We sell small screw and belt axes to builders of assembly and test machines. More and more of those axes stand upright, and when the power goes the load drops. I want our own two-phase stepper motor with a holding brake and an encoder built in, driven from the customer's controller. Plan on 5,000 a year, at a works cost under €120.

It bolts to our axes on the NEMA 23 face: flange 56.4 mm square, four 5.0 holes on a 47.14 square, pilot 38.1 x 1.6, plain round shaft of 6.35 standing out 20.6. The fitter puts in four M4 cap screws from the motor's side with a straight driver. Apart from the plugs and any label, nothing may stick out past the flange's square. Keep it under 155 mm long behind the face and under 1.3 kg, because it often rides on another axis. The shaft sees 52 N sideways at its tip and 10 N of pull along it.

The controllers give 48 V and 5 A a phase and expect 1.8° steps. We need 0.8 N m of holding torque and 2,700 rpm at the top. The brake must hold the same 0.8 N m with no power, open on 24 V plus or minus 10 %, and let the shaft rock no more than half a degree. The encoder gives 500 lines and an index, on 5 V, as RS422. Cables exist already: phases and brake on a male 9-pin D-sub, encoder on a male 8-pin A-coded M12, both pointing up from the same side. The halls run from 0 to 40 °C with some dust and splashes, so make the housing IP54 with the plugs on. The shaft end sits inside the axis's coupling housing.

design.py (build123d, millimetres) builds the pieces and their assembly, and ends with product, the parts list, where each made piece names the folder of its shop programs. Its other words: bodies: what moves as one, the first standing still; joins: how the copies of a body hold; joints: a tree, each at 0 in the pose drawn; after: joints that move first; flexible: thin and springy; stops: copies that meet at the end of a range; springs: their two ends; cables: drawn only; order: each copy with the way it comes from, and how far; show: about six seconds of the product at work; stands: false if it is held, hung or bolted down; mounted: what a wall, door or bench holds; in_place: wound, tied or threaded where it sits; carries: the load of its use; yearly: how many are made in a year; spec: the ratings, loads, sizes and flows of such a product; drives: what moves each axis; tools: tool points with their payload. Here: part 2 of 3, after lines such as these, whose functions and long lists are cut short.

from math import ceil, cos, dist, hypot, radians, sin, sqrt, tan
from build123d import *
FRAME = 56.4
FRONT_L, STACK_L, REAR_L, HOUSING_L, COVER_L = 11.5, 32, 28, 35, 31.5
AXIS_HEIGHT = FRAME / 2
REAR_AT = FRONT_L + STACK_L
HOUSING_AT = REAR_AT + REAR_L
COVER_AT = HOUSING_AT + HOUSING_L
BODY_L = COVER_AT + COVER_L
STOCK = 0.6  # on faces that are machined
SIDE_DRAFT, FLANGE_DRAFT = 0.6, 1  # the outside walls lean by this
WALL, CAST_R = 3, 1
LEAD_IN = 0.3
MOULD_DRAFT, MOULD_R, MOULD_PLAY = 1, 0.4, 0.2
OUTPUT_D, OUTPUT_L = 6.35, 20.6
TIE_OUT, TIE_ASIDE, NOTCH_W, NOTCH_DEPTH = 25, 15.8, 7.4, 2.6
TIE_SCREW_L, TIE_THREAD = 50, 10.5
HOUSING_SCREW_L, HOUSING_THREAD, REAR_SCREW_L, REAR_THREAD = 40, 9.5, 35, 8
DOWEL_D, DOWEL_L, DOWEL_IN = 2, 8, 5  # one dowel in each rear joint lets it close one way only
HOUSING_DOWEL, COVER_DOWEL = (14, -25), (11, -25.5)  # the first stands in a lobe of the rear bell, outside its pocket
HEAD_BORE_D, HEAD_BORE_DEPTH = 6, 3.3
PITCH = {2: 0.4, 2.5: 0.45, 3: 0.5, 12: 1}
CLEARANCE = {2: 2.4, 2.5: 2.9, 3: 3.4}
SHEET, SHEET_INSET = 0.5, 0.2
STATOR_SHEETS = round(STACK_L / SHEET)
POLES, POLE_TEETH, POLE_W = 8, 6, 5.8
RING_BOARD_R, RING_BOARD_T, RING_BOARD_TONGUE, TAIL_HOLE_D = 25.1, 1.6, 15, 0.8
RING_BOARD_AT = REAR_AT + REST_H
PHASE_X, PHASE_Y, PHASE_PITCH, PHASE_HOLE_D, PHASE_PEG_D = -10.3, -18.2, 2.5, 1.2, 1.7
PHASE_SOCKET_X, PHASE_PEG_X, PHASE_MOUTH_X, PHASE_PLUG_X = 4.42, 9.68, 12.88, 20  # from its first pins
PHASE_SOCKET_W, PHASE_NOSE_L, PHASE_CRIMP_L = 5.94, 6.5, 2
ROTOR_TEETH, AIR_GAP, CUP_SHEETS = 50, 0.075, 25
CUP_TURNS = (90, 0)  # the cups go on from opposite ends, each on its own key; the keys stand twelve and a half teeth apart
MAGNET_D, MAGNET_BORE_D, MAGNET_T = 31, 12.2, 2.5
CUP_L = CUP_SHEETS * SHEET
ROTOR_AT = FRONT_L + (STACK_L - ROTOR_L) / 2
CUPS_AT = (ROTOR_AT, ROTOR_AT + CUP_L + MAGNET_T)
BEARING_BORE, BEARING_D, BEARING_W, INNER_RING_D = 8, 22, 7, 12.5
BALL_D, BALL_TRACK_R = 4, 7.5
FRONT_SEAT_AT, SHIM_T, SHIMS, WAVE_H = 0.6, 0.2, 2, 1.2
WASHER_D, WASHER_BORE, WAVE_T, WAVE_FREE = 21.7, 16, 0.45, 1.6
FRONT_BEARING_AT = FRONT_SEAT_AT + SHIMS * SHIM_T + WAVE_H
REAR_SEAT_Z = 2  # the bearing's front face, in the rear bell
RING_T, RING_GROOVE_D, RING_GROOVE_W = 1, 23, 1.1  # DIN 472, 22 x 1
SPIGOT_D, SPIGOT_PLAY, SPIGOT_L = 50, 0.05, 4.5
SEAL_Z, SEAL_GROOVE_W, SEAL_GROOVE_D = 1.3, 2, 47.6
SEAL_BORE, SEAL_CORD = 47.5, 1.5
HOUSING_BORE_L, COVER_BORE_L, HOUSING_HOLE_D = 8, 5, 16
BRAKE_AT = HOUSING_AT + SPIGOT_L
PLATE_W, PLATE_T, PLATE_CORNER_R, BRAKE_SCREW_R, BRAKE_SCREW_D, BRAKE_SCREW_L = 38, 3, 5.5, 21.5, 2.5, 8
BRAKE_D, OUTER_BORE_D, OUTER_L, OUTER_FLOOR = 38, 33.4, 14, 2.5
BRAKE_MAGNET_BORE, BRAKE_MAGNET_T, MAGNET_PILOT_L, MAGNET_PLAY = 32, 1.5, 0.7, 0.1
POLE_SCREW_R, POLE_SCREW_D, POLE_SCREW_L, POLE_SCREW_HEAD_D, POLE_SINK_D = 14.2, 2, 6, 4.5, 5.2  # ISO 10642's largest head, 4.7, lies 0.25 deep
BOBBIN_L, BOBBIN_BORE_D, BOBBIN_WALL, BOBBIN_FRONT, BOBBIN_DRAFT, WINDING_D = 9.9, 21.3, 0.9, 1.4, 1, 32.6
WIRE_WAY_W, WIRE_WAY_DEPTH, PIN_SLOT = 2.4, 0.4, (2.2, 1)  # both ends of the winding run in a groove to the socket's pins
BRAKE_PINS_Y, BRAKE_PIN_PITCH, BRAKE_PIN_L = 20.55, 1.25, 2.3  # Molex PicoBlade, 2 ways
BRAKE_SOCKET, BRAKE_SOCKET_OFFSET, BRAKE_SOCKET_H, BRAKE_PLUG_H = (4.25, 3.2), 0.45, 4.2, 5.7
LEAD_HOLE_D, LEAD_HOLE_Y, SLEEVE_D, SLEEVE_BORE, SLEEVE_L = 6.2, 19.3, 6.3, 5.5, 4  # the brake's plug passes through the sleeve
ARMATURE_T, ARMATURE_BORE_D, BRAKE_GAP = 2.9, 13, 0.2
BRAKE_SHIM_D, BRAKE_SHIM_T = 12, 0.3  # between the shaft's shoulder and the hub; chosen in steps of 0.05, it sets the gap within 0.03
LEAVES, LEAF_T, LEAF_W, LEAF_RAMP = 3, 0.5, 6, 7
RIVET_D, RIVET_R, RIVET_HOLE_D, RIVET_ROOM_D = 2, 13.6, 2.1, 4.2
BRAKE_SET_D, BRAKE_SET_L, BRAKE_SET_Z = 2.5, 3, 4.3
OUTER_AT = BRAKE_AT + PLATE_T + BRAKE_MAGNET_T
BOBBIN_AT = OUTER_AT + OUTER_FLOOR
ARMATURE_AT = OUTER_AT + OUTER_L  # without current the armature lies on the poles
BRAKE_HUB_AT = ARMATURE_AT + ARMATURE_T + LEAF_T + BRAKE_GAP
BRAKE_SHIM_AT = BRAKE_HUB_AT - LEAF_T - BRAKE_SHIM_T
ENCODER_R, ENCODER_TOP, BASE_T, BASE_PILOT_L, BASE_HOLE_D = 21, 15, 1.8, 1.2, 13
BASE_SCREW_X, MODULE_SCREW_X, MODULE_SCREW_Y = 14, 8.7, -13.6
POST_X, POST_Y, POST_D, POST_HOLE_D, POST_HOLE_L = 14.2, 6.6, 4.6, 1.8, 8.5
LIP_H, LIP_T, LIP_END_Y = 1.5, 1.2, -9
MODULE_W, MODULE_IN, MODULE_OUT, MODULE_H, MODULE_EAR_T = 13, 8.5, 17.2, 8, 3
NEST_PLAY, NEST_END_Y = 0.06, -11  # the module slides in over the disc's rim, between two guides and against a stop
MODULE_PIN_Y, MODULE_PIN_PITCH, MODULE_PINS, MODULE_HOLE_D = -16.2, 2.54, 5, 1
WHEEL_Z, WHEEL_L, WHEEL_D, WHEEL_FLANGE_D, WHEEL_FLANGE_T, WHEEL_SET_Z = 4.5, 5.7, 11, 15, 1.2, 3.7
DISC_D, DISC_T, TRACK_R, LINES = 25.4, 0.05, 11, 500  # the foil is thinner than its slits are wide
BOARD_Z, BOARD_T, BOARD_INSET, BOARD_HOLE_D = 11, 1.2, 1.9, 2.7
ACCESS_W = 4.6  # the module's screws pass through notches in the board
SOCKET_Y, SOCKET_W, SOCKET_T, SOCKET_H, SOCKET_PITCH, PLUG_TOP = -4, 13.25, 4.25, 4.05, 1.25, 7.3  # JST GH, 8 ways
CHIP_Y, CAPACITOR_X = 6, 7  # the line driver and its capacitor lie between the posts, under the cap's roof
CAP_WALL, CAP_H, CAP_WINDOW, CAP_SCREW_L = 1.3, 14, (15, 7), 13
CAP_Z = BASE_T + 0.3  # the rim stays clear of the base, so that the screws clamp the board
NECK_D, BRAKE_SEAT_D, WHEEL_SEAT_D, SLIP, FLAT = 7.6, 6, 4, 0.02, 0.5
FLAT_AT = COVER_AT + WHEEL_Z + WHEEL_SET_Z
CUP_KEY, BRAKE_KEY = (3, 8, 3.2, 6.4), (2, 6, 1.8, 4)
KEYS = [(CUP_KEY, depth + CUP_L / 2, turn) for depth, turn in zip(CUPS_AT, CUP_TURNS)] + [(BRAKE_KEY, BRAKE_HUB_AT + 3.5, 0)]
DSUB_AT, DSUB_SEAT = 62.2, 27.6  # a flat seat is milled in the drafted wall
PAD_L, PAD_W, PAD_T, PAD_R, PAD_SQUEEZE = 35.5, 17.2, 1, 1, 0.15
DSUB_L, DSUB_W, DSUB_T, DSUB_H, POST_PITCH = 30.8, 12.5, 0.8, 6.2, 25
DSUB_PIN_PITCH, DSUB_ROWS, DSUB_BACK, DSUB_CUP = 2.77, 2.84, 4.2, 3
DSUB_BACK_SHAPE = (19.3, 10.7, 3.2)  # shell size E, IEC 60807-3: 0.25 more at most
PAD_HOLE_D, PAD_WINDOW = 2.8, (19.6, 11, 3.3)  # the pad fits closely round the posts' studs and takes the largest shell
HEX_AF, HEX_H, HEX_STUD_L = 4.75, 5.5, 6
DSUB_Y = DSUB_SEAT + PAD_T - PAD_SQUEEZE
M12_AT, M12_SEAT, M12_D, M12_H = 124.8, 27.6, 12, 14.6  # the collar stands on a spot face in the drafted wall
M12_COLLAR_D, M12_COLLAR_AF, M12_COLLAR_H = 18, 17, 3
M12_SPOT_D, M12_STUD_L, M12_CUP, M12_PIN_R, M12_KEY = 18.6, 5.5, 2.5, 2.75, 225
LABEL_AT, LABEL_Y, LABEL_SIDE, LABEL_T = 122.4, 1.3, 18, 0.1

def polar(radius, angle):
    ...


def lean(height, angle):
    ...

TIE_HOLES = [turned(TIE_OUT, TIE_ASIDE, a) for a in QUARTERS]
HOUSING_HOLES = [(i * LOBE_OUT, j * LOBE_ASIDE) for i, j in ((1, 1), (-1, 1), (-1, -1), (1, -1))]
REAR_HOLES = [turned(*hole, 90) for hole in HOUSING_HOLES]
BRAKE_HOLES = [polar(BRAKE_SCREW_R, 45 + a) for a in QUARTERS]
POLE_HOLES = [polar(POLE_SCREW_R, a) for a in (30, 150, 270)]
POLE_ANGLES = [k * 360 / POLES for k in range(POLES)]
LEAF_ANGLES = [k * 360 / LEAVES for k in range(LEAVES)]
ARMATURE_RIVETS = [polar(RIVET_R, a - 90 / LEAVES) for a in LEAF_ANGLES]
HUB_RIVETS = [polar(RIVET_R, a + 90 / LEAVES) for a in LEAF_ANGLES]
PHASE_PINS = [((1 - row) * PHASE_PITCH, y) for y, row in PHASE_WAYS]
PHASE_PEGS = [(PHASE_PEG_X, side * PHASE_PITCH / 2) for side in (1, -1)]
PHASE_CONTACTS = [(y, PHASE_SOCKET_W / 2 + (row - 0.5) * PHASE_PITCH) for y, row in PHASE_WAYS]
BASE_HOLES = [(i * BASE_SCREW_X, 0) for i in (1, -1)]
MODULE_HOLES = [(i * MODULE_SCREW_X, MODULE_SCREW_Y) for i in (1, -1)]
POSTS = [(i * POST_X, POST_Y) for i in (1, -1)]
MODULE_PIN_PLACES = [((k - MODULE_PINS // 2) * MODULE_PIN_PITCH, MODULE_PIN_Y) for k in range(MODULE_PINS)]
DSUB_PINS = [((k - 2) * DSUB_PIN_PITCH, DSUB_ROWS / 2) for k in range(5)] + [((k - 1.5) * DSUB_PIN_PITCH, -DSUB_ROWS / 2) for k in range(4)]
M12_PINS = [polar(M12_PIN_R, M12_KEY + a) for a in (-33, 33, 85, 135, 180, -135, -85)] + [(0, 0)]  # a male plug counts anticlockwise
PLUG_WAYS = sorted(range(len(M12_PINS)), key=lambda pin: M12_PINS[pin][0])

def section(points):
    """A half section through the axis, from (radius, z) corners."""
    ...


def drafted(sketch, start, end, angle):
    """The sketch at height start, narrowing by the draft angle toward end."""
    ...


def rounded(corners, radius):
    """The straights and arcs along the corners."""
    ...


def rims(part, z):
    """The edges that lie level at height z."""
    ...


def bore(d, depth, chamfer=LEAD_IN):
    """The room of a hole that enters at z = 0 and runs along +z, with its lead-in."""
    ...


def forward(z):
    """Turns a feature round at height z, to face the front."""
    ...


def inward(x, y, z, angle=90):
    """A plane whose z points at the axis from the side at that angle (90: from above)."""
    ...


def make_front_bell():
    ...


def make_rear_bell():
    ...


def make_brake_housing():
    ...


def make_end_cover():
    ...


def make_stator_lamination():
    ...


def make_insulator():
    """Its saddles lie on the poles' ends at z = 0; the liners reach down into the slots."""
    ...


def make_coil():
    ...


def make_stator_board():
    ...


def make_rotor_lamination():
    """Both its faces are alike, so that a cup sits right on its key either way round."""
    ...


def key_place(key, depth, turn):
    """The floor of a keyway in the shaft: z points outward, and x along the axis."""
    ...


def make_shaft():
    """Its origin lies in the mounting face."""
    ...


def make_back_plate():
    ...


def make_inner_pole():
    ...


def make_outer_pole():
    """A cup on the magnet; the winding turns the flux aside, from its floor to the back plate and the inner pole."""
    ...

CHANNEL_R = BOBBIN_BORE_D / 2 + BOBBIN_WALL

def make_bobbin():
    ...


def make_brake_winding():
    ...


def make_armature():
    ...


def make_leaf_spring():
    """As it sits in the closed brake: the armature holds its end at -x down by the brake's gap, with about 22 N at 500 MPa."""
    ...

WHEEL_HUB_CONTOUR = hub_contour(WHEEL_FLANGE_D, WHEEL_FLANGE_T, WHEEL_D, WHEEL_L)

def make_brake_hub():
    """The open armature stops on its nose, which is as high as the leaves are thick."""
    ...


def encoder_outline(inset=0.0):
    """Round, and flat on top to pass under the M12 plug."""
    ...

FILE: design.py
def make_encoder_base():
    with BuildPart() as base:
        add(drafted(encoder_outline(), 0, BASE_T, MOULD_DRAFT))
        # Pilot in the brake housing
        pilot = (HOUSING_HOLE_D - NEST_PLAY) / 2
        revolve(section([(0, 0), (pilot, 0), (pilot, LEAD_IN - BASE_PILOT_L), (pilot - LEAD_IN, -BASE_PILOT_L), (0, -BASE_PILOT_L)]), Axis.Z)
        # Lip that locates the cap
        with BuildSketch(mode=Mode.PRIVATE) as lip:
            add(encoder_outline(CAP_WALL + MOULD_PLAY))
            add(encoder_outline(CAP_WALL + MOULD_PLAY + LIP_T), mode=Mode.SUBTRACT)
            with Locations((0, LIP_END_Y)):
                Rectangle(FRAME, FRAME, align=(Align.CENTER, Align.MAX), mode=Mode.SUBTRACT)
            with Locations(POSTS):
                Circle(POST_D, mode=Mode.SUBTRACT)
        add(drafted(lip.sketch, BASE_T, BASE_T + LIP_H, MOULD_DRAFT))
        # Nest that locates the optical module: a stop toward the axis and a guide on each side
        with BuildSketch(Plane.XY.offset(BASE_T)):
            with Locations((0, NEST_END_Y)):
                RectangleRounded(MODULE_W + 2 * LIP_T, LIP_T - MODULE_IN - NEST_END_Y, MOULD_R, align=(Align.CENTER, Align.MIN))
            with Locations((0, -MODULE_IN)):
                RectangleRounded(MODULE_W + NEST_PLAY, MODULE_W, MOULD_R, align=(Align.CENTER, Align.MAX), mode=Mode.SUBTRACT)
        extrude(amount=LIP_H)
        # Posts for the board, cored from both ends
        root = POST_D / 2 + lean(BOARD_Z - BASE_T, MOULD_DRAFT)
        with Locations([(x, y, BASE_T) for x, y in POSTS]):
            Cone(root, POST_D / 2, BOARD_Z - BASE_T, align=(Align.CENTER, Align.CENTER, Align.MIN))
        fillet([e for e in rims(base.part, BASE_T) if e.is_closed], MOULD_R)
        with Locations([Pos(x, y) * forward(BOARD_Z) for x, y in POSTS]):
            add(bore(POST_HOLE_D, POST_HOLE_L), mode=Mode.SUBTRACT)
        with Locations(POSTS):
            Cone(POST_D / 3, POST_D / 4, BOARD_Z - POST_HOLE_L - CAP_WALL, align=(Align.CENTER, Align.CENTER, Align.MIN), mode=Mode.SUBTRACT)
        hole = BASE_HOLE_D / 2
        revolve(section([(0, -BASE_PILOT_L), (hole + lean(BASE_PILOT_L, MOULD_DRAFT), -BASE_PILOT_L), (hole, 0), (hole + lean(BASE_T, MOULD_DRAFT), BASE_T), (0, BASE_T)]), Axis.Z, mode=Mode.SUBTRACT)
        with BuildSketch():
            with Locations(BASE_HOLES + MODULE_HOLES):
                Circle(CLEARANCE[2] / 2)
        extrude(amount=BASE_T, mode=Mode.SUBTRACT)
    return base.part


def make_encoder_cap():
    roof, board = CAP_H - CAP_WALL, BOARD_Z + BOARD_T - CAP_Z
    with BuildPart() as cap:
        add(drafted(encoder_outline(), 0, CAP_H, MOULD_DRAFT))
        fillet(rims(cap.part, CAP_H), CAP_WALL + CAST_R / 2)
        add(drafted(encoder_outline(CAP_WALL), 0, roof, MOULD_DRAFT), mode=Mode.SUBTRACT)
        fillet(rims(cap.part, roof), CAST_R / 2)
        # Bosses press the board on its posts
        with Locations([(x, y, board) for x, y in POSTS]):
            Cone(POST_D / 2, POST_D / 2 + lean(roof - board, MOULD_DRAFT), roof - board, align=(Align.CENTER, Align.CENTER, Align.MIN))
        fillet([e for e in rims(cap.part, roof) if e.is_closed], MOULD_R)
        with BuildSketch(Plane.XY.offset(board)):
            with Locations(POSTS):
                Circle(CLEARANCE[2] / 2)
            with Locations((0, SOCKET_Y)):
                RectangleRounded(*CAP_WINDOW, CAST_R)
        extrude(amount=CAP_H, mode=Mode.SUBTRACT)
    return cap.part


def make_wheel_hub():
    r = WHEEL_SEAT_D / 2
    with BuildPart() as hub:
        revolve(section([(r, WHEEL_L), *WHEEL_HUB_CONTOUR, (r + LEAD_IN, 0), (r, LEAD_IN)]), Axis.Z)
        with BuildSketch(inward(0, 0, WHEEL_SET_Z)):
            Circle(2 / 2)
        extrude(amount=-WHEEL_D / 2, mode=Mode.SUBTRACT)
    return hub.part


def driver_board_outline(inset=0.0):
    with BuildSketch() as sketch:
        add(encoder_outline(BOARD_INSET + inset))
        for x, y in MODULE_HOLES:
            SlotCenterPoint((2 * x, 2 * y), (x, y), ACCESS_W + 2 * inset, mode=Mode.SUBTRACT)
    return sketch.sketch


def make_driver_board():
    with BuildPart() as board:
        with BuildSketch():
            add(driver_board_outline())
            with Locations(POSTS):
                Circle(BOARD_HOLE_D / 2, mode=Mode.SUBTRACT)
            with Locations(MODULE_PIN_PLACES):
                Circle(MODULE_HOLE_D / 2, mode=Mode.SUBTRACT)
        extrude(amount=BOARD_T)
    return board.part


def make_plug_pad():
    with BuildPart() as pad:
        with BuildSketch():
            RectangleRounded(PAD_L, PAD_W, PAD_R)
            add(d_shape(*PAD_WINDOW), mode=Mode.SUBTRACT)
            with GridLocations(POST_PITCH, 0, 2, 1):
                Circle(PAD_HOLE_D / 2, mode=Mode.SUBTRACT)
        extrude(amount=PAD_T)
    return pad.part


# Bought parts, to their catalogue sizes


def make_ring(outside, inside, thickness):
    with BuildPart() as ring:
        with BuildSketch():
            Circle(outside / 2)
            Circle(inside / 2, mode=Mode.SUBTRACT)
        extrude(amount=thickness)
    return ring.part


def make_key(key):
    width, length, *_ = key
    with BuildPart() as part:
        with BuildSketch():
            SlotOverall(length, width)
        extrude(amount=width)
    return part.part


def make_dowel():
    r, tip = DOWEL_D / 2, DOWEL_D / 10
    with BuildPart() as dowel:
        revolve(section([(0, 0), (r - tip, 0), (r, tip), (r, DOWEL_L - tip), (r - tip, DOWEL_L), (0, DOWEL_L)]), Axis.Z)
    return dowel.part


def phase_nose():
    """The plug's section in the socket's mouth; one cut corner keys it."""
    with BuildSketch(Plane.YZ.offset(PHASE_MOUTH_X)) as sketch:
        with Locations((0, PHASE_SOCKET_W / 2)):
            Rectangle(4.7, 4.7)
        chamfer(sketch.vertices().sort_by_distance((PHASE_SOCKET_W, 0))[0], 0.8)
    return sketch.sketch


def make_phase_socket():
    """It lies on the board with its mouth toward +x, on four bent pins and two pegs."""
    with BuildPart() as socket:
        with BuildSketch(Plane.YZ.offset(PHASE_SOCKET_X)):
            Rectangle(PHASE_SOCKET_W, PHASE_SOCKET_W, align=(Align.CENTER, Align.MIN))
        extrude(amount=PHASE_MOUTH_X - PHASE_SOCKET_X)
        extrude(phase_nose(), -PHASE_NOSE_L, mode=Mode.SUBTRACT)
        for (x, y), (_, z) in zip(PHASE_PINS, PHASE_CONTACTS):
            with Locations((x, y, z)):
                Box(0.64, 0.64, z + 3, align=(Align.CENTER, Align.CENTER, Align.MAX))
                with Locations((-0.32, 0)):
                    Box(PHASE_SOCKET_X - x + 1, 0.64, 0.64, align=(Align.MIN, Align.CENTER, Align.CENTER))
        with Locations(PHASE_PEGS):
            Cylinder(PHASE_PEG_D / 2 - 0.05, 2.5, align=(Align.CENTER, Align.CENTER, Align.MAX))
    return socket.part


def make_phase_plug():
    """In its socket's coordinates; the latch reaches over the socket's top."""
    with BuildPart() as plug:
        extrude(phase_nose(), -PHASE_NOSE_L)
        with BuildSketch(Plane.YZ.offset(PHASE_MOUTH_X)):
            with Locations((0, PHASE_SOCKET_W / 2)):
                Rectangle(5.5, 5.5)
        extrude(amount=PHASE_PLUG_X - PHASE_MOUTH_X)
        with Locations((PHASE_MOUTH_X + 2, 0, PHASE_SOCKET_W + 1.4)):
            Box(1.2, 3.5, 2, align=(Align.CENTER, Align.CENTER, Align.MAX))
            Box(10, 3.5, 1, align=(Align.CENTER, Align.CENTER, Align.MIN))
        with BuildSketch(Plane.YZ.offset(PHASE_PLUG_X)):
            with Locations(PHASE_CONTACTS):
                Rectangle(1.8, 1.8)
        extrude(amount=-PHASE_CRIMP_L, mode=Mode.SUBTRACT)
    return plug.part


def brake_nose():
    """The plug's section in the socket's mouth, off the pins' line, which keys it."""
    with BuildSketch(Plane.XY.offset(BRAKE_SOCKET_H)) as sketch:
        with Locations((0, BRAKE_SOCKET_OFFSET / 2)):
            Rectangle(3.1, 1.9)
    return sketch.sketch


def make_brake_socket():
    with BuildPart() as socket:
        with BuildSketch():
            with Locations((0, BRAKE_SOCKET_OFFSET)):
                Rectangle(*BRAKE_SOCKET)
        extrude(amount=BRAKE_SOCKET_H)
        extrude(brake_nose(), -2.5, mode=Mode.SUBTRACT)
        with BuildSketch():
            with GridLocations(BRAKE_PIN_PITCH, 0, 2, 1):
                Rectangle(0.32, 0.32)
        extrude(amount=-BRAKE_PIN_L)
    return socket.part


def make_brake_plug():
    with BuildPart() as plug:
        extrude(brake_nose(), -2.5)
        with BuildSketch(Plane.XY.offset(BRAKE_SOCKET_H)):
            with Locations((0, BRAKE_SOCKET_OFFSET / 2)):
                Rectangle(BRAKE_SOCKET[0], 2.4)
        extrude(amount=BRAKE_PLUG_H - BRAKE_SOCKET_H)
        with BuildSketch(Plane.XY.offset(BRAKE_PLUG_H)):
            with GridLocations(BRAKE_PIN_PITCH, 0, 2, 1):
                Rectangle(1.05, 1.2)
        extrude(amount=-1, mode=Mode.SUBTRACT)
    return plug.part


def make_code_disc():
    """A track of 500 etched slits, and one for the index inside it."""
    slit = radians(180 / LINES) * TRACK_R
    holes = [place * Wire.make_rect(1.4, slit) for place in PolarLocations(TRACK_R, LINES)]
    holes += [Pos(TRACK_R - 1.5, 0) * Wire.make_rect(0.8, slit), Wire.make_circle((WHEEL_D + SPIGOT_PLAY) / 2)]
    with BuildPart() as disc:
        extrude(Face(Wire.make_circle(DISC_D / 2), holes), DISC_T, dir=(0, 0, 1), clean=False)
    return disc.part


def make_optical_module():
    """A fork: the LED shines through the disc on the detector; its five pins stand in the board."""
    gap = WHEEL_Z + WHEEL_FLANGE_T + DISC_T / 2 - BASE_T
    with BuildPart() as module:
        with BuildSketch() as body:
            with Locations((0, -(MODULE_IN + MODULE_OUT) / 2)):
                Rectangle(MODULE_W, MODULE_OUT - MODULE_IN)
            fillet(body.vertices().group_by(Axis.Y)[-1], 0.5)
            fillet(body.vertices().group_by(Axis.Y)[0], 1.5)
        extrude(amount=MODULE_H)
        with BuildSketch():
            with Locations((0, MODULE_SCREW_Y)):
                SlotCenterToCenter(2 * MODULE_SCREW_X, 4.8)
            with Locations(MODULE_HOLES):
                Circle(CLEARANCE[2] / 2, mode=Mode.SUBTRACT)
        extrude(amount=MODULE_EAR_T)
        with Locations((0, 0, gap)):
            Box(2 * MODULE_W, DISC_D + 1.4, 1.8, mode=Mode.SUBTRACT)
        with BuildSketch(Plane.XY.offset(MODULE_H)):
            with Locations(MODULE_PIN_PLACES):
                Rectangle(0.64, 0.64)
        extrude(amount=3.6)
    return module.part


def make_driver_chip():
    """SO-16: its feet lie on the board."""
    low = (Align.CENTER, Align.CENTER, Align.MIN)
    with BuildPart() as chip:
        with Locations((0, 0, 0.15)):
            Box(9.9, 3.9, 1.5, align=low)
        with GridLocations(1.27, 4.2, 8, 2):
            Box(0.42, 0.6, 1, align=low)
        with GridLocations(1.27, 5.2, 8, 2):
            Box(0.42, 0.8, 0.2, align=low)
    return chip.part


def make_driver_capacitor():
    with BuildPart() as capacitor:
        Box(1.25, 2, 0.9, align=(Align.CENTER, Align.CENTER, Align.MIN))
    return capacitor.part


def make_board_socket():
    with BuildPart() as socket:
        with BuildSketch():
            Rectangle(SOCKET_W, SOCKET_T)
        extrude(amount=SOCKET_H)
        extrude(Pos(Z=1) * plug_outline(), SOCKET_H, mode=Mode.SUBTRACT)
    return socket.part


def plug_outline():
    """The latch on one side keys it."""
    with BuildSketch() as sketch:
        Rectangle(11.25, 2.6)
        with Locations((0, 1.3)):
            Rectangle(5, 1)
    return sketch.sketch


def make_lead_plug():
    with BuildPart() as plug:
        extrude(Pos(Z=1) * plug_outline(), PLUG_TOP - 1)
        with Locations((0, 0, PLUG_TOP - 0.5)):
            Box(12.4, 2.6, 1)
        with BuildSketch(Plane.XY.offset(PLUG_TOP)):
            with GridLocations(SOCKET_PITCH, 0, len(M12_PINS), 1):
                Rectangle(0.9, 1.2)
        extrude(amount=-1.5, mode=Mode.SUBTRACT)
    return plug.part


def d_shape(length, width, radius):
    """A D-sub's outline, its wide side at +y, with flanks of 10 degrees."""
    half = length / 2 - radius + radius / tan(radians(40))
    with BuildSketch() as sketch:
        Polygon((half, width / 2), (-half, width / 2), (lean(width, 10) - half, -width / 2), (half - lean(width, 10), -width / 2), align=None)
        fillet(sketch.vertices(), radius)
    return sketch.sketch


def make_dsub_shell():
    with BuildPart() as shell:
        with BuildSketch():
            RectangleRounded(DSUB_L, DSUB_W, 1.2)
            with GridLocations(POST_PITCH, 0, 2, 1):
                Circle(3.1 / 2, mode=Mode.SUBTRACT)
        extrude(amount=DSUB_T)
        extrude(d_shape(17.7, 9.2, 3), DSUB_H)
        fillet([e for e in rims(shell.part, DSUB_T) if abs(e.center().X) < POST_PITCH / 2 - 3 and abs(e.center().Y) < 5], 0.5)
        extrude(d_shape(*DSUB_BACK_SHAPE), -DSUB_BACK)
        extrude(Pos(Z=-DSUB_BACK) * d_shape(16.9, 8.4, 2.6), DSUB_BACK + DSUB_H, mode=Mode.SUBTRACT)
        # Earthing dimples
        with Locations((0, 0, 3.6)):
            with GridLocations(4, 2 * 6.4, 3, 2):
                Sphere(2, mode=Mode.SUBTRACT)
    return shell.part


def make_dsub_insert():
    with BuildPart() as insert:
        with BuildSketch(Plane.XY.offset(-DSUB_BACK)):
            add(d_shape(16.9, 8.4, 2.6))
            with Locations(DSUB_PINS):
                Circle(0.5, mode=Mode.SUBTRACT)
        extrude(amount=DSUB_BACK + DSUB_T)
    return insert.part


def make_contact(d, tip, back, cup_d, cup_l):
    """A pin with a round tip and a solder cup."""
    with BuildPart() as contact:
        end = -back - cup_l
        revolve(section([(0, tip), (d / 2, tip), (d / 2, -back), (cup_d / 2, -back), (cup_d / 2, end), (cup_d / 2 - 0.15, end), (cup_d / 2 - 0.15, end + cup_l / 2), (0, end + cup_l / 2)]), Axis.Z)
        fillet(rims(contact.part, tip), 0.4 * d)
    return contact.part


def make_hex_post():
    corner = HEX_AF / sqrt(3)
    with BuildPart() as post:
        with BuildSketch():
            RegularPolygon(corner, 6, rotation=30)
        extrude(amount=HEX_H)
        revolve(section([(0, 0), (corner + 0.1, 0), (corner + 0.1, HEX_H - 0.4), (HEX_AF / 2 - 0.1, HEX_H), (0, HEX_H)]), Axis.Z, mode=Mode.INTERSECT)
        add(shank(3, HEX_STUD_L))
        with Locations(forward(HEX_H)):
            add(bore(2.85, HEX_H - 1), mode=Mode.SUBTRACT)  # 4-40 UNC
    return post.part


def make_m12_shell():
    r, neck, top, collar = M12_D / 2, 5.35, M12_H - 1, M12_COLLAR_D / 2
    run_out = M12_COLLAR_H + 2.2
    with BuildPart() as shell:
        revolve(section([(0, M12_COLLAR_H), (neck, M12_COLLAR_H), (neck, run_out), (r, run_out + 0.6), (r, top - 0.6), (neck, top), (0, top)]), Axis.Z)
        # Coupling thread, M12 x 1
        groove = section([(r + 0.05, -0.45), (r + 0.05, 0.45), (r - 0.55, 0.11), (r - 0.55, -0.11)])
        one_turn = sweep(groove, Edge.make_helix(PITCH[12], PITCH[12], r), is_frenet=True, mode=Mode.PRIVATE)
        for k in range(round(top - run_out) + 1):
            add(Pos(Z=run_out - 0.4 + k * PITCH[12]) * one_turn, mode=Mode.SUBTRACT)
        with BuildPart():
            with BuildSketch():
                RegularPolygon(M12_COLLAR_AF / 2, 6, major_radius=False)
            extrude(amount=M12_COLLAR_H)
            revolve(section([(0, 0), (collar - 0.6, 0), (collar, 0.6), (collar, M12_COLLAR_H - 0.6), (collar - 0.6, M12_COLLAR_H), (0, M12_COLLAR_H)]), Axis.Z, mode=Mode.INTERSECT)
            revolve(section([(6.3, 0), (8.2, 0), (8.2, 1.2), (6.3, 1.2)]), Axis.Z, mode=Mode.SUBTRACT)  # the O-ring's groove
        add(shank(M12_D, M12_STUD_L))
        Cylinder(4.8, 3 * M12_H, mode=Mode.SUBTRACT)
    return shell.part


def make_m12_insert():
    floor, rim = M12_H - 9, M12_H - 1
    with BuildPart() as insert:
        revolve(section([(0, -M12_STUD_L), (4.8, -M12_STUD_L), (4.8, rim), (5.25, rim), (5.25, M12_H - 0.3), (4.95, M12_H), (4.35, M12_H), (4.15, M12_H - 0.3), (4.15, floor), (0, floor)]), Axis.Z)
        with BuildSketch(Plane.XY.offset(floor)):
            with Locations(polar(4, M12_KEY)):
                Circle(0.7)  # A-coding
        extrude(amount=rim - floor)
        with BuildSketch(Plane.XY.offset(floor)):
            with Locations(M12_PINS):
                Circle(0.4)
        extrude(amount=-floor - M12_STUD_L, mode=Mode.SUBTRACT)
    return insert.part


def make_label():
    with BuildPart() as label:
        with BuildSketch() as sketch:
            RegularPolygon(LABEL_SIDE / sqrt(3), 3, rotation=90)
            fillet(sketch.vertices(), 0.6)
        extrude(amount=LABEL_T)
    return label.part


def make_inner_ring():
    with BuildPart() as ring:
        r = BEARING_BORE / 2
        half = [(r, LEAD_IN), (r + LEAD_IN, 0), (INNER_RING_D / 2, 0)]
        revolve(section(half + [(x, BEARING_W - z) for x, z in half[::-1]]), Axis.Z)
        with Locations((0, 0, BEARING_W / 2)):
            Torus(BALL_TRACK_R, BALL_D / 2 + 0.01, mode=Mode.SUBTRACT)
    return ring.part


def make_outer_ring():
    """With its two shields and its balls."""
    r, shield, land = BEARING_D / 2, INNER_RING_D / 2 + 0.25, BALL_TRACK_R + 1.2
    with BuildPart() as ring:
        half = [(land, 0.7), (shield, 0.7), (shield, 0.4), (r - 1.5, 0.4), (r - 1.5, 0), (r - LEAD_IN, 0), (r, LEAD_IN)]
        revolve(section(half + [(x, BEARING_W - z) for x, z in half[::-1]]), Axis.Z)
        with Locations((0, 0, BEARING_W / 2)):
            Torus(BALL_TRACK_R, BALL_D / 2)
    return ring.part


def make_wave_washer():
    """Three waves, drawn at their free height and so into the bearing; squeezed to WAVE_H they press with about 100 N."""
    rise = (WAVE_FREE - WAVE_T) / 2
    waves = [Edge.make_spline([(*polar(d / 2, a), rise * (1 - cos(radians(3 * a)))) for a in range(0, 360, 10)], periodic=True) for d in (WASHER_D, WASHER_BORE)]
    with BuildPart() as washer:
        add(Solid.extrude(Face.make_surface_from_curves(*waves), (0, 0, WAVE_T)))
    return washer.part


def make_snap_ring():
    r = RING_GROOVE_D / 2
    with BuildPart() as ring:
        with BuildSketch():
            Circle(r)
            with Locations((0, 0.55)):
                Circle(r - 1.95, mode=Mode.SUBTRACT)
            lugs = [polar(r - 2.5, 90 + a) for a in (25, -25)]
            with Locations(lugs):
                Circle(1.9)
                Circle(1, mode=Mode.SUBTRACT)
            with Locations((0, r)):
                Rectangle(5, r, mode=Mode.SUBTRACT)
        extrude(amount=RING_T)
    return ring.part


def make_o_ring(bore_d, cord):
    with BuildPart() as ring:
        Torus((bore_d + cord) / 2, cord / 2)
    return ring.part


def shank(d, length, top=0.0):
    tip = min(0.12 * d, 0.6)
    return Solid.revolve(section([(0, top), (d / 2, top), (d / 2, tip - length), (d / 2 - tip, -length), (0, -length)]), 360, Axis.Z)


def make_pan_screw(d, length, head_d, head_h, point=0.0):
    """With a cross recess; a tapping screw has a point."""
    with BuildPart() as screw:
        with BuildSketch(Plane.XZ):
            with BuildLine():
                Polyline((0, head_h), (0, 0), (head_d / 2, 0), (head_d / 2, 0.45 * head_h))
                ThreePointArc((head_d / 2, 0.45 * head_h), (0.29 * head_d, 0.84 * head_h), (0, head_h))
            make_face()
        revolve(axis=Axis.Z)
        add(shank(d, length - point))
        if point:
            revolve(section([(0, -length), (0.2, -length), (d / 2, point - length + 0.3), (0, point - length + 0.3)]), Axis.Z)
        with BuildSketch(Plane.XZ, Plane.YZ):
            Polygon((-0.55 * d, head_h), (-0.15 * d, 0.3 * head_h), (0.15 * d, 0.3 * head_h), (0.55 * d, head_h), align=None)
        extrude(amount=0.12 * d, both=True, mode=Mode.SUBTRACT)
    return screw.part


def make_socket_screw(d, length, head, key, key_depth):
    """head: the (radius, z) corners of its rim, from the shank up; none on a set screw."""
    with BuildPart() as screw:
        add(shank(d, length))
        if head:
            revolve(section([(0, head[0][1]), *head, (0, head[-1][1])]), Axis.Z)
        with BuildSketch(Plane.XY.offset(head[-1][1] if head else 0)):
            RegularPolygon(key / 2, 6, major_radius=False)
        extrude(amount=-key_depth, mode=Mode.SUBTRACT)
    return screw.part


def make_rivet(d, grip):
    head_r, head_h = 0.875 * d, 0.6 * d
    with BuildPart() as rivet:
        with BuildSketch(Plane.XZ):
            with BuildLine():
                Polyline((head_r, 0), (d / 2, 0), (d / 2, -grip), (head_r, -grip))
                ThreePointArc((head_r, -grip), (0.6 * head_r, -grip - 0.72 * head_h), (0, -grip - head_h))
                Line((0, -grip - head_h), (0, head_h))
                ThreePointArc((0, head_h), (0.6 * head_r, 0.72 * head_h), (head_r, 0))
            make_face()
        revolve(axis=Axis.Z)
    return rivet.part


# Places


def at(depth, x=0.0, y=0.0, turn=0.0):
    """The place of a piece on the axis, or x to the side and y above it."""
    return Plane((-depth, 0, AXIS_HEIGHT), x_dir=(0, -1, 0), z_dir=(-1, 0, 0)).location * Pos(x, y) * Rot(Z=turn)


def from_front(depth, x=0.0, y=0.0):
    return at(depth, x, y) * Rot(Y=180)


def on_top(depth, height):
    """The place of a plug: x across the body, y to the rear."""
    return Location((-depth, 0, AXIS_HEIGHT + height), (0, 0, 90))


def radial(depth, radius, angle):
    return at(depth) * inward(*polar(radius, angle), 0, angle + 180).location


def spot(x, y, depth):
    return [round(v, 3) for v in at(depth, x, y).position]


ROTOR_PLACES = [at(depth + k * SHEET, turn=turn) for depth, turn in zip(CUPS_AT, CUP_TURNS) for k in range(CUP_SHEETS)]
KEY_PLACES = [at(0) * key_place(*key) for key in KEYS]
PHASE_AT = RING_BOARD_AT + RING_BOARD_T
DSUB_PLACE, M12_PLACE = on_top(DSUB_AT, DSUB_Y), on_top(M12_AT, M12_SEAT)
LABEL_X = FRAME / 2 - lean(LABEL_AT - COVER_AT + STOCK, SIDE_DRAFT)
LEAF_R = RIVET_R * cos(radians(90 / LEAVES))
SOCKET_AT = COVER_AT + BOARD_Z + BOARD_T
CAP_HEAD = [(2.75, 0), (2.75, 2.7), (2.5, 3)]
SMALL_CAP_HEAD = [(2.25, 0), (2.25, 2.25), (2.05, 2.5)]
SUNK_HEAD = [(POLE_SCREW_D / 2, (POLE_SCREW_D - POLE_SCREW_HEAD_D) / 2), (POLE_SCREW_HEAD_D / 2, 0)]

if __name__ == "__main__":
    stator_lamination, rotor_lamination, insulator, coil = make_stator_lamination(), make_rotor_lamination(), make_insulator(), make_coil()
    inner_ring, outer_ring = make_inner_ring(), make_outer_ring()
    shim, joint_seal = make_ring(WASHER_D, WASHER_BORE, SHIM_T), make_o_ring(SEAL_BORE, SEAL_CORD)
    leaf, rivet, hex_post = make_leaf_spring(), make_rivet(RIVET_D, ARMATURE_T + LEAF_T), make_hex_post()
    dsub_pin, m12_pin = make_contact(1, DSUB_H - 0.6, DSUB_BACK, 1.7, DSUB_CUP), make_contact(0.8, M12_H - 2.5, M12_STUD_L, 1.2, M12_CUP)
    tie_screw, base_screw, module_screw = make_pan_screw(3, TIE_SCREW_L, 5.5, 2), make_pan_screw(2, 5, 4, 1.6), make_pan_screw(2, 8, 4, 1.6)
    cap_screw = make_pan_screw(2.2, CAP_SCREW_L, 4.2, 1.8, 1.8)
    housing_screw, rear_screw = make_socket_screw(3, HOUSING_SCREW_L, CAP_HEAD, 2.5, 1.6), make_socket_screw(3, REAR_SCREW_L, CAP_HEAD, 2.5, 1.6)
    brake_screw, pole_screw = make_socket_screw(BRAKE_SCREW_D, BRAKE_SCREW_L, SMALL_CAP_HEAD, 2, 1.4), make_socket_screw(POLE_SCREW_D, POLE_SCREW_L, SUNK_HEAD, 1.3, 0.9)
    cup_key, dowel = make_key(CUP_KEY), make_dowel()
    bearings_at = (FRONT_BEARING_AT, REAR_AT + REAR_SEAT_Z)
    assembly = Compound(children=[
        at(0) * make_front_bell(),  # Front bell-1
        *[at(FRONT_L + k * SHEET) * stator_lamination for k in range(STATOR_SHEETS)],  # Stator lamination
        from_front(FRONT_L) * insulator,  # Insulator-1
        at(REAR_AT) * insulator,  # Insulator-2
        *[at(FRONT_L + STACK_L / 2, turn=a) * coil for a in POLE_ANGLES],  # Coil
        at(RING_BOARD_AT) * make_stator_board(),  # Stator board-1
        at(PHASE_AT, PHASE_X, PHASE_Y) * make_phase_socket(),  # Phase socket-1
        at(PHASE_AT, PHASE_X, PHASE_Y) * make_phase_plug(),  # Phase plug-1
        at(REAR_AT) * make_rear_bell(),  # Rear bell-1
        *[from_front(NOTCH_DEPTH, x, y) * tie_screw for x, y in TIE_HOLES],  # Tie screw

        at(0) * make_shaft(),  # Shaft-1
        *[place * cup_key for place in KEY_PLACES[:-1]],  # Cup key
        *[place * rotor_lamination for place in ROTOR_PLACES],  # Rotor lamination
        at(ROTOR_AT + CUP_L) * make_ring(MAGNET_D, MAGNET_BORE_D, MAGNET_T),  # Rotor magnet-1
        *[at(depth) * inner_ring for depth in bearings_at],  # Bearing inner ring
        *[at(depth) * outer_ring for depth in bearings_at],  # Bearing outer ring
        *[at(FRONT_SEAT_AT + k * SHIM_T) * shim for k in range(SHIMS)],  # Shim
        at(FRONT_BEARING_AT - WAVE_H) * make_wave_washer(),  # Wave washer-1
        at(REAR_AT + REAR_SEAT_Z - RING_T) * make_snap_ring(),  # Snap ring-1
        at(BRAKE_AT - SLEEVE_L, y=LEAD_HOLE_Y) * make_ring(SLEEVE_D, SLEEVE_BORE, SLEEVE_L),  # Lead sleeve-1
        at(BRAKE_AT) * make_back_plate(),  # Brake back plate-1
        at(BRAKE_AT) * make_inner_pole(),  # Brake inner pole-1
        at(BRAKE_AT + PLATE_T) * make_ring(BRAKE_D, BRAKE_MAGNET_BORE, BRAKE_MAGNET_T),  # Brake magnet-1
        at(OUTER_AT) * make_outer_pole(),  # Brake outer pole-1
        at(BOBBIN_AT) * make_bobbin(),  # Brake bobbin-1
        at(BOBBIN_AT) * make_brake_winding(),  # Brake winding-1
        from_front(BOBBIN_AT, y=BRAKE_PINS_Y) * make_brake_socket(),  # Brake socket-1
        from_front(BOBBIN_AT, y=BRAKE_PINS_Y) * make_brake_plug(),  # Brake plug-1
        *[from_front(BRAKE_AT + (POLE_SINK_D - POLE_SCREW_HEAD_D) / 2, x, y) * pole_screw for x, y in POLE_HOLES],  # Pole screw
        *[at(BRAKE_AT + PLATE_T, x, y) * brake_screw for x, y in BRAKE_HOLES],  # Brake screw
        at(ARMATURE_AT) * make_armature(),  # Brake armature-1
        *[at(ARMATURE_AT + ARMATURE_T, *polar(LEAF_R, a), a + 90) * leaf for a in LEAF_ANGLES],  # Leaf spring
        at(BRAKE_SHIM_AT) * make_ring(BRAKE_SHIM_D, BRAKE_SEAT_D, BRAKE_SHIM_T),  # Brake shim-1
        KEY_PLACES[-1] * make_key(BRAKE_KEY),  # Brake key-1
        at(BRAKE_HUB_AT) * make_brake_hub(),  # Brake hub-1
        *[at(BRAKE_HUB_AT + ARMATURE_T, x, y) * rivet for x, y in HUB_RIVETS],  # Hub rivet
        *[at(ARMATURE_AT + ARMATURE_T + LEAF_T, x, y) * rivet for x, y in ARMATURE_RIVETS],  # Armature rivet
        radial(BRAKE_HUB_AT + BRAKE_SET_Z, BRAKE_KEY[2] + BRAKE_KEY[0] + BRAKE_SET_L, 0) * make_socket_screw(BRAKE_SET_D, BRAKE_SET_L, None, 1.3, 1.2),  # Hub set screw-1
        at(HOUSING_AT) * make_brake_housing(),  # Brake housing-1
        *[at(COVER_AT - HEAD_BORE_DEPTH, x, y) * housing_screw for x, y in HOUSING_HOLES],  # Housing screw
        *[at(depth - DOWEL_IN, *place) * dowel for depth, place in ((HOUSING_AT, HOUSING_DOWEL), (COVER_AT, COVER_DOWEL))],  # Dowel
        *[at(depth + SEAL_Z + SEAL_GROOVE_W / 2) * joint_seal for depth in (HOUSING_AT, COVER_AT)],  # Joint seal
        at(COVER_AT) * make_encoder_base(),  # Encoder base-1
        *[at(COVER_AT + BASE_T, x, y) * base_screw for x, y in BASE_HOLES],  # Base screw
        at(COVER_AT + WHEEL_Z) * make_wheel_hub(),  # Code wheel hub-1
        at(COVER_AT + WHEEL_Z + WHEEL_FLANGE_T) * make_code_disc(),  # Code disc-1
        radial(FLAT_AT, WHEEL_SEAT_D / 2 - FLAT + 3, 90) * make_socket_screw(2, 3, None, 0.9, 1.2),  # Wheel set screw-1
        at(COVER_AT + BASE_T) * make_optical_module(),  # Optical module-1
        *[at(COVER_AT + BASE_T + MODULE_EAR_T, x, y) * module_screw for x, y in MODULE_HOLES],  # Module screw
        at(COVER_AT + BOARD_Z) * make_driver_board(),  # Line driver board-1
        at(SOCKET_AT, y=SOCKET_Y) * make_board_socket(),  # Board socket-1
        at(SOCKET_AT, y=SOCKET_Y) * make_lead_plug(),  # Lead plug-1
        at(SOCKET_AT, y=CHIP_Y) * make_driver_chip(),  # Driver chip-1
        at(SOCKET_AT, CAPACITOR_X, CHIP_Y) * make_driver_capacitor(),  # Driver capacitor-1
        at(COVER_AT + CAP_Z) * make_encoder_cap(),  # Encoder cap-1
        *[at(COVER_AT + CAP_Z + CAP_H, x, y) * cap_screw for x, y in POSTS],  # Cap screw
        at(COVER_AT) * make_end_cover(),  # End cover-1
        *[at(BODY_L - HEAD_BORE_DEPTH, x, y) * rear_screw for x, y in REAR_HOLES],  # Rear screw
        on_top(DSUB_AT, DSUB_SEAT) * make_plug_pad(),  # Plug pad-1
        DSUB_PLACE * make_dsub_shell(),  # Power plug shell-1
        DSUB_PLACE * make_dsub_insert(),  # Power plug insert-1
        *[DSUB_PLACE * Pos(x, y) * dsub_pin for x, y in DSUB_PINS],  # Power plug pin
        *[DSUB_PLACE * Pos(i * POST_PITCH / 2, 0, DSUB_T) * hex_post for i in (1, -1)],  # Hexagon post
        M12_PLACE * make_m12_shell(),  # Encoder plug shell-1
        M12_PLACE * make_m12_insert(),  # Encoder plug insert-1
        *[M12_PLACE * Pos(x, y) * m12_pin for x, y in M12_PINS],  # Encoder plug pin
        M12_PLACE * Pos(Z=0.6) * make_o_ring(13, 1.5),  # Plug seal-1
        at(LABEL_AT, LABEL_X, LABEL_Y) * Rot(Y=90 - SIDE_DRAFT) * make_label(),  # Warning label-1
    ])


# Wiring


def lead(d, finish, corners):
    """A wire along (x, y, depth) corners, bent to a little over three diameters."""
    pieces = rounded([spot(*corner) for corner in corners], 3.1 * d)
    ends = [(piece @ 0, piece % 0) for piece in pieces] + [(pieces[-1] @ 1, pieces[-1] % 1)]
    return {"d": d, "finish": finish, "through": [["frame", [round(v, 3) for v in point], [round(v, 4) for v in way]] for point, way in ends]}


CUPS_Y = DSUB_Y - DSUB_BACK - DSUB_CUP
PHASE_LEADS = (3, 4, 1, 2)  # the D-sub pin of each way of the phases' plug


def cup(pin):
    """(x, depth) of a D-sub pin, by its number."""
    return -DSUB_PINS[pin - 1][0], DSUB_AT + DSUB_PINS[pin - 1][1]


def around(radius, first, last, depth):
    count = ceil(abs(last - first) / 30)
    return [(*polar(radius, first + (last - first) * k / count), depth) for k in range(count + 1)]


def phase_lead(pin, finish):
    """It runs three quarters round the hub and doubles back; that is the slack to plug it in with the stator off its bell."""
    way = PHASE_LEADS.index(pin)
    (x, depth), (aside, height), outer, rear = cup(pin), PHASE_CONTACTS[way], way % 2, way // 2
    level, radius, lane, turn = (15.2, 17)[outer], (20.7, 22.9)[outer], (65.2, 67)[rear], (345, 352)[rear]
    end, y, plug = PHASE_X + PHASE_PLUG_X, PHASE_Y + aside, PHASE_AT + height
    down = [(x, CUPS_Y, depth), (x, level, depth), ((-7.5, -4)[rear], level, lane)]
    back = [(*polar(radius, turn), plug), (end + 4, y, plug), (end - PHASE_CRIMP_L, y, plug)]
    return lead(1.3, finish, [*down, *around(radius, 127, turn, lane), *back])


def brake_lead(pin, finish):
    """Its slack lies in a loop in the rear bell, where nothing turns; it reaches through the sleeve to the brake held just off its seat."""
    (x, depth), first = cup(pin), pin % 2
    level, radius, lane, way = (15.8, 17.4)[first], (20.8, 22.7)[first], (65.8, 67.2)[first], (first - 0.5) * BRAKE_PIN_PITCH
    out = [(x, CUPS_Y, depth), (x, level, depth), (x + 5, level, 58.5), *around(radius, 52, 15, 58.5)]
    back = [*around(radius, 15, 58, lane), (way + 5, BRAKE_PINS_Y, lane), (way, BRAKE_PINS_Y, lane)]
    return lead(1, finish, [*out, *back, (way, BRAKE_PINS_Y, BOBBIN_AT - BRAKE_PLUG_H + 1)])


def winding_end(side, radius):
    """It drops from the winding into the lug's groove, and is wrapped and soldered on a pin of the socket."""
    x, floor = side * BRAKE_PIN_PITCH / 2, BOBBIN_AT + BOBBIN_FRONT - WIRE_WAY_DEPTH + 0.1
    return lead(0.16, "copper", [(x, radius, floor + 0.6), (x, radius, floor), (x, BRAKE_PINS_Y - 0.16, floor)])


def encoder_lead(way, finish):
    """A loop behind the cap gives the slack to plug it in with the cover off."""
    across, along = M12_PINS[PLUG_WAYS[way]]
    x, depth, top = -across, M12_AT + along, M12_SEAT - M12_STUD_L - M12_CUP
    level, floor, plug_x = 16 + along / 3, BODY_L - WALL - 0.9, ((len(PLUG_WAYS) - 1) / 2 - way) * SOCKET_PITCH
    plug, bottom = SOCKET_AT + PLUG_TOP, -22
    down = [(x, top, depth), (x, level, depth), (x, level, floor - 1 + along / 3), (plug_x, 8, floor - 1 + along / 3), (plug_x, bottom, floor)]
    return lead(0.8, finish, [*down, (plug_x, bottom, plug + 2.7), (plug_x, SOCKET_Y, plug + 2.7), (plug_x, SOCKET_Y, plug - 1.5)])


def copies(name, count, first=1):
    return [f"{name}-{k}" for k in range(first, first + count)]


def one_by_one(names, way, travel):
    return [{"put": [name], "from": way, "travel": travel} for name in names]


def step(names, way, travel):
    return {"put": [names] if isinstance(names, str) else names, "from": way, "travel": travel}


FRONT, REAR, ABOVE, SIDE = [1, 0, 0], [-1, 0, 0], [0, 0, 1], [0, -1, 0]
PAINT = "#b4b9c0 paint"
LOCKED, RIVET = "with locking patch", f"RIVET {RIVET_D}x{ARMATURE_T + LEAF_T:.1f}"
STATOR, CUPS, COILS = copies("Stator lamination", STATOR_SHEETS), copies("Rotor lamination", 2 * CUP_SHEETS), copies("Coil", POLES)
ROTOR_STACK = CUPS[:CUP_SHEETS] + ["Rotor magnet-1"] + CUPS[CUP_SHEETS:]
OVER_UNDERCUTS = CUPS[CUP_SHEETS - 2:CUP_SHEETS + 2]
DSUB = "D-sub DE-9 male plug, machined contacts with solder cups for AWG 20, 7.5 A, 125 C"
M12 = "M12 A-coded male panel plug, 8 pins, M12x1 mounting thread"
M12_COLOURS = ("white", "brown", "green", "yellow", "grey", "pink", "blue", "red")

product = {
    "name": "Hybrid stepper motor 56 mm with holding brake and encoder",
    "yearly": 5000,
    "pieces": {
        "Front bell": {"folder": "front_bell", "material": "aluminium A380", "finish": PAINT},
        "Stator lamination": {"folder": "stator_lamination", "material": "electrical steel M400-50A", "finish": PAINT},
        "Insulator": {"folder": "insulator", "material": "PBT-GF30", "finish": "white plastic"},
        "Coil": {"folder": "coil", "material": "copper", "finish": "copper", "flexible": True},
        "Stator board": {"folder": "stator_board", "material": "FR4", "finish": "green plastic"},
        "Rear bell": {"folder": "rear_bell", "material": "aluminium A380", "finish": PAINT},
        "Shaft": {"folder": "shaft", "material": "stainless steel 303", "finish": "stainless steel"},
        "Rotor lamination": {"folder": "rotor_lamination", "material": "electrical steel M400-50A", "finish": "steel"},
        "Brake back plate": {"folder": "brake_back_plate", "material": "steel DC01", "finish": "zinc steel"},
        "Brake inner pole": {"folder": "brake_inner_pole", "material": "free-cutting steel 11SMnPb30", "finish": "zinc steel"},
        "Brake outer pole": {"folder": "brake_outer_pole", "material": "free-cutting steel 11SMnPb30", "finish": "zinc steel"},
        "Brake bobbin": {"folder": "brake_bobbin", "material": "PBT-GF30", "finish": "black plastic"},
        "Brake armature": {"folder": "brake_armature", "material": "steel DC01", "finish": "zinc steel"},
        "Leaf spring": {"folder": "leaf_spring", "material": "stainless spring steel 301", "finish": "stainless steel", "flexible": True},
        "Brake hub": {"folder": "brake_hub", "material": "aluminium 6061-T6", "finish": "aluminium"},
        "Brake housing": {"folder": "brake_housing", "material": "aluminium A380", "finish": PAINT},
        "Encoder base": {"folder": "encoder_base", "material": "PC", "finish": "black plastic"},
        "Encoder cap": {"folder": "encoder_cap", "material": "PC", "finish": "black plastic"},
        "Code wheel hub": {"folder": "code_wheel_hub", "material": "aluminium 6061-T6", "finish": "aluminium"},
        "Line driver board": {"folder": "line_driver_board", "material": "FR4", "finish": "green plastic"},
        "End cover": {"folder": "end_cover", "material": "aluminium A380", "finish": PAINT},
        "Plug pad": {"folder": "plug_pad", "material": "rubber NBR", "finish": "black rubber"},
        "Rotor magnet": {"bought": "ring magnet NdFeB N35SH 31 x 12.2 x 2.5, magnetised axially", "material": "steel", "finish": "nickel", "grams": 12},
        "Brake magnet": {"bought": "ring magnet NdFeB N42SH 38 x 32 x 1.5, magnetised axially", "material": "steel", "finish": "nickel", "grams": 3.7},
        "Brake winding": {"bought": "enamelled copper wire 0.16, 960 turns, 72 ohm: 24 V 8 W", "material": "copper", "finish": "copper", "grams": 15},
        "Bearing inner ring": {"bought": "BEARING 608"},
        "Bearing outer ring": {"bought": "BEARING 608"},
        "Shim": {"bought": "bearing shim 16 x 21.7 x 0.2", "material": "spring steel", "finish": "steel"},
        "Wave washer": {"bought": f"bearing preload wave washer {WASHER_BORE} x {WASHER_D} x {WAVE_T}, free height {WAVE_FREE}", "material": "spring steel", "finish": "blackened steel", "flexible": True},
        "Snap ring": {"bought": "internal circlip DIN 472 22 x 1", "material": "spring steel", "finish": "blackened steel", "flexible": True},
        "Tie screw": {"bought": f"pan head screw JIS B 1111 M3x{TIE_SCREW_L} {LOCKED}", "material": "steel", "finish": PAINT,
                      "threads": [{"male": True, "d": 3, "pitch": PITCH[3], "from": [0, 0, 0], "to": [0, 0, -TIE_SCREW_L]}]},
        "Housing screw": {"bought": f"ISO4762 M3x{HOUSING_SCREW_L} {LOCKED}"},
        "Rear screw": {"bought": f"ISO4762 M3x{REAR_SCREW_L} {LOCKED}"},
        "Dowel": {"bought": f"ISO2338 {DOWEL_D}x{DOWEL_L}"},
        "Cup key": {"bought": "parallel key DIN 6885 A 3 x 3 x 8", "material": "stainless steel 304", "finish": "stainless steel"},  # not magnetic
        "Brake key": {"bought": "parallel key DIN 6885 A 2 x 2 x 6", "material": "steel", "finish": "steel"},
        "Brake shim": {"bought": f"shim ring DIN 988 {BRAKE_SEAT_D} x {BRAKE_SHIM_D} x {BRAKE_SHIM_T}", "material": "spring steel", "finish": "steel"},
        "Brake screw": {"bought": f"ISO4762 M{BRAKE_SCREW_D}x{BRAKE_SCREW_L} {LOCKED}"},
        "Pole screw": {"bought": f"ISO10642 M{POLE_SCREW_D}x{POLE_SCREW_L} {LOCKED}", "material": "stainless steel 304", "finish": "stainless steel"},  # not magnetic
        "Hub rivet": {"bought": RIVET},
        "Armature rivet": {"bought": RIVET},
        "Hub set screw": {"bought": f"ISO4026 M{BRAKE_SET_D}x{BRAKE_SET_L} {LOCKED}"},
        "Wheel set screw": {"bought": f"ISO4026 M2x3 {LOCKED}"},
        "Base screw": {"bought": f"ISO7045 M2x5 {LOCKED}"},
        "Module screw": {"bought": f"ISO7045 M2x8 {LOCKED}"},
        "Cap screw": {"bought": f"TAPPING 2.2x{CAP_SCREW_L}"},
        "Joint seal": {"bought": f"ORING {SEAL_BORE}x{SEAL_CORD}", "material": "rubber NBR"},
        "Plug seal": {"bought": "ORING 13x1.5", "material": "rubber NBR"},
        "Lead sleeve": {"bought": f"insulating sleeve {SLEEVE_BORE} x {SLEEVE_D}, {SLEEVE_L} long", "material": "silicone", "finish": "black rubber"},
        "Phase socket": {"bought": "Molex Nano-Fit right-angle header 105314, 2 x 2 ways, gold, 8 A, 115 C", "material": "PA6", "finish": "black plastic", "grams": 0.6},
        "Phase plug": {"bought": "Molex Nano-Fit receptacle 105308, 2 x 2 ways, with crimp contacts for AWG 20, 8 A, 115 C", "material": "PA6", "finish": "black plastic", "grams": 0.7},
        "Brake socket": {"bought": "Molex PicoBlade header 53047, 2 ways, 1 A, 105 C", "material": "PA6", "finish": "white plastic", "grams": 0.1},
        "Brake plug": {"bought": "Molex PicoBlade receptacle 51021, 2 ways, with crimp contacts, 1 A, 105 C", "material": "PA6", "finish": "white plastic", "grams": 0.1},
        "Code disc": {"bought": f"etched foil code disc {DISC_D} x {DISC_T}, 500 lines and index", "material": "stainless steel 304", "finish": "stainless steel", "grams": 0.15},
        "Optical module": {"bought": "transmissive optical encoder module, A, B and index, 500 lines at R11, 5 V 0.3 W, -40 to 100 C", "material": "PC", "finish": "black plastic", "grams": 2},
        "Driver chip": {"bought": "quad RS422 line driver 26C31, SO-16, 5 V, -40 to 125 C", "material": "FR4", "finish": "black plastic", "grams": 0.15},
        "Driver capacitor": {"bought": "ceramic capacitor 0.1 uF X7R, size 0805", "material": "steel", "finish": "nickel", "grams": 0.01},
        "Board socket": {"bought": "JST GH socket BM08B-GHS, 8 ways, 1 A", "material": "PA6", "finish": "white plastic", "grams": 0.3},
        "Lead plug": {"bought": "JST GH plug GHR-08V with crimp contacts, 1 A", "material": "PA6", "finish": "white plastic", "grams": 0.3},
        "Power plug shell": {"bought": DSUB, "material": "steel", "finish": "nickel", "grams": 4},
        "Power plug insert": {"bought": DSUB, "material": "PBT-GF30", "finish": "black plastic", "grams": 1},
        "Power plug pin": {"bought": DSUB, "material": "brass", "finish": "gold", "grams": 0.1},
        "Hexagon post": {"bought": f"D-sub jack post 4-40 UNC, stud M3x{HEX_STUD_L} with sealing and locking patch", "material": "brass", "finish": "nickel", "grams": 1.1,
                         "threads": [{"male": True, "d": 3, "pitch": PITCH[3], "from": [0, 0, 0], "to": [0, 0, -HEX_STUD_L]}]},
        "Encoder plug shell": {"bought": M12, "material": "brass", "finish": "nickel", "grams": 7.6,
                               "threads": [{"male": True, "d": M12_D, "pitch": PITCH[M12_D], "from": [0, 0, 0], "to": [0, 0, -M12_STUD_L]}]},
        "Encoder plug insert": {"bought": M12, "material": "PA6", "finish": "black plastic", "grams": 1.2},
        "Encoder plug pin": {"bought": M12, "material": "brass", "finish": "gold", "grams": 0.1},
        "Warning label": {"bought": "self-adhesive hot-surface label, triangle 18", "material": "PET", "finish": "#f0b010 plastic", "grams": 0.02},
    },
    "bodies": {
        "frame": ["Rear bell-1"],
        "rotor": ["Shaft-1", *ROTOR_STACK, *copies("Bearing inner ring", 2), "Brake hub-1", *copies("Leaf spring", LEAVES), *copies("Hub rivet", LEAVES),
                  *copies("Cup key", 2), "Brake key-1", "Brake shim-1", "Hub set screw-1", "Code wheel hub-1", "Code disc-1", "Wheel set screw-1"],
        "armature": ["Brake armature-1", *copies("Armature rivet", LEAVES)],
    },
    "joins": [
        # The sheets carry a bonding varnish and are baked into stacks; the magnet is glued between the cups.
        *[[a, b, "glue"] for stack in (STATOR, ROTOR_STACK) for a, b in zip(stack, stack[1:])],
        *[[name, "Shaft-1", "press"] for name in CUPS + copies("Bearing inner ring", 2) if name not in OVER_UNDERCUTS],
        *[[name, insulator, "glue"] for name in COILS for insulator in copies("Insulator", 2)],  # impregnating varnish
        ["Insulator-1", STATOR[0], "glue"], ["Insulator-2", STATOR[-1], "glue"], ["Stator board-1", "Insulator-2", "glue"],  # the same varnish
        *[[name, "Stator board-1", "solder"] for name in [*COILS, "Phase socket-1"]],
        ["Dowel-1", "Rear bell-1", "press"], ["Dowel-2", "Brake housing-1", "press"],
        ["Front bell-1", STATOR[0], "glue"], ["Rear bell-1", STATOR[-1], "glue"],  # liquid sealant; the tie screws carry the joints
        ["Brake inner pole-1", "Brake back plate-1", "press"],
        ["Brake magnet-1", "Brake outer pole-1", "glue"],
        ["Brake winding-1", "Brake bobbin-1", "tie"],
        ["Brake bobbin-1", "Brake outer pole-1", "glue"],  # bedded in epoxy, which carries the winding's heat to the pole
        ["Brake socket-1", "Brake bobbin-1", "glue"],  # the same epoxy, which also covers the winding's ends and their joints
        ["Brake plug-1", "Brake socket-1", "press"],
        ["Lead sleeve-1", "Rear bell-1", "press"],
        ["Code disc-1", "Code wheel hub-1", "glue"],
        ["Board socket-1", "Line driver board-1", "solder"],
        ["Driver chip-1", "Line driver board-1", "solder"], ["Driver capacitor-1", "Line driver board-1", "solder"],
        ["Optical module-1", "Line driver board-1", "solder"],
        ["Lead plug-1", "Board socket-1", "press"], ["Phase plug-1", "Phase socket-1", "press"],
        ["Warning label-1", "End cover-1", "glue"],
    ],
    "joints": [
        {"name": "shaft", "type": "hinge", "on": "frame", "moves": "rotor", "at": spot(0, 0, 0), "axis": FRONT, "after": {"brake": BRAKE_GAP}},
        # The magnet holds this slide at 0; with 24 V on the winding the leaves draw it to its other end.
        {"name": "brake", "type": "slide", "on": "rotor", "moves": "armature", "at": spot(0, 0, ARMATURE_AT), "axis": REAR, "range": [0, BRAKE_GAP]},
    ],
    # The closed armature lies steel on steel on both poles: they are its friction faces.
    "stops": [{"joint": "brake", "at": 0, "between": ["Brake armature-1", "Brake outer pole-1"]},
              {"joint": "brake", "at": BRAKE_GAP, "between": ["Brake armature-1", "Brake hub-1"]}],
    "springs": [{"copy": name, "from": ["rotor", spot(*fixed, BRAKE_HUB_AT)], "to": ["armature", spot(*moving, ARMATURE_AT + ARMATURE_T + LEAF_T)]}
                for name, fixed, moving in zip(copies("Leaf spring", LEAVES), HUB_RIVETS, ARMATURE_RIVETS)],
    "drives": [
        {"joint": "shaft", "by": ["Coil-1", CUPS[0]], "rated": 0.8, "peak": 0.8, "speed": 2700 * 6, "brake": True},
    ],
    "tools": [{"on": "Shaft-1", "at": spot(0, 0, -OUTPUT_L), "payload_kg": 5.3}],  # 52 N across the shaft
    # Rails, all from the outside controller, whose stop button cuts the first two, so that the brake closes:
    #   48 V, 5 A a phase (7.1 A at a microstep's crest), from two H-bridges: D-sub pins 1 and 2 (A) and 3 and 4 (B), by AWG 20 in ETFE and the phase plug, to the stator board.
    #     The board feeds coils 1, 3, 5 and 7 (A) and 2, 4, 6 and 8 (B), each phase as two pairs in parallel.
    #   24 V, 0.33 A, from the brake output with its suppressor: D-sub pins 7 (+) and 8 (0 V), by AWG 26 and the brake plug, to the winding, which is poled against the magnet.
    #     These six leads are soldered to the D-sub on the bench; both plugs pass through its opening while the rear bell is still empty.
    #   5 V, 0.2 A: M12 pins 8 (+) and 5 (0 V) to the line driver board and its optical module; AWG 28.
    #   To the controller's RS422 inputs: M12 pins 1 and 2 (A, /A), 3 and 4 (B, /B), 7 and 6 (index, /index). Both plugs' shells take the shields.
    "cables": [
        *[phase_lead(pin, f"{colour} plastic") for pin, colour in enumerate(("black", "green", "red", "blue"), 1)],
        brake_lead(7, "red plastic"), brake_lead(8, "black plastic"),
        winding_end(1, CHANNEL_R + 0.2), winding_end(-1, WINDING_D / 2 - 0.2),
        *[encoder_lead(way, f"{M12_COLOURS[pin]} plastic") for way, pin in enumerate(PLUG_WAYS)],
    ],
    "order": [
        {"group": "stator board", "steps": [{"put": ["Stator board-1"]}, step("Phase socket-1", REAR, 5)]},
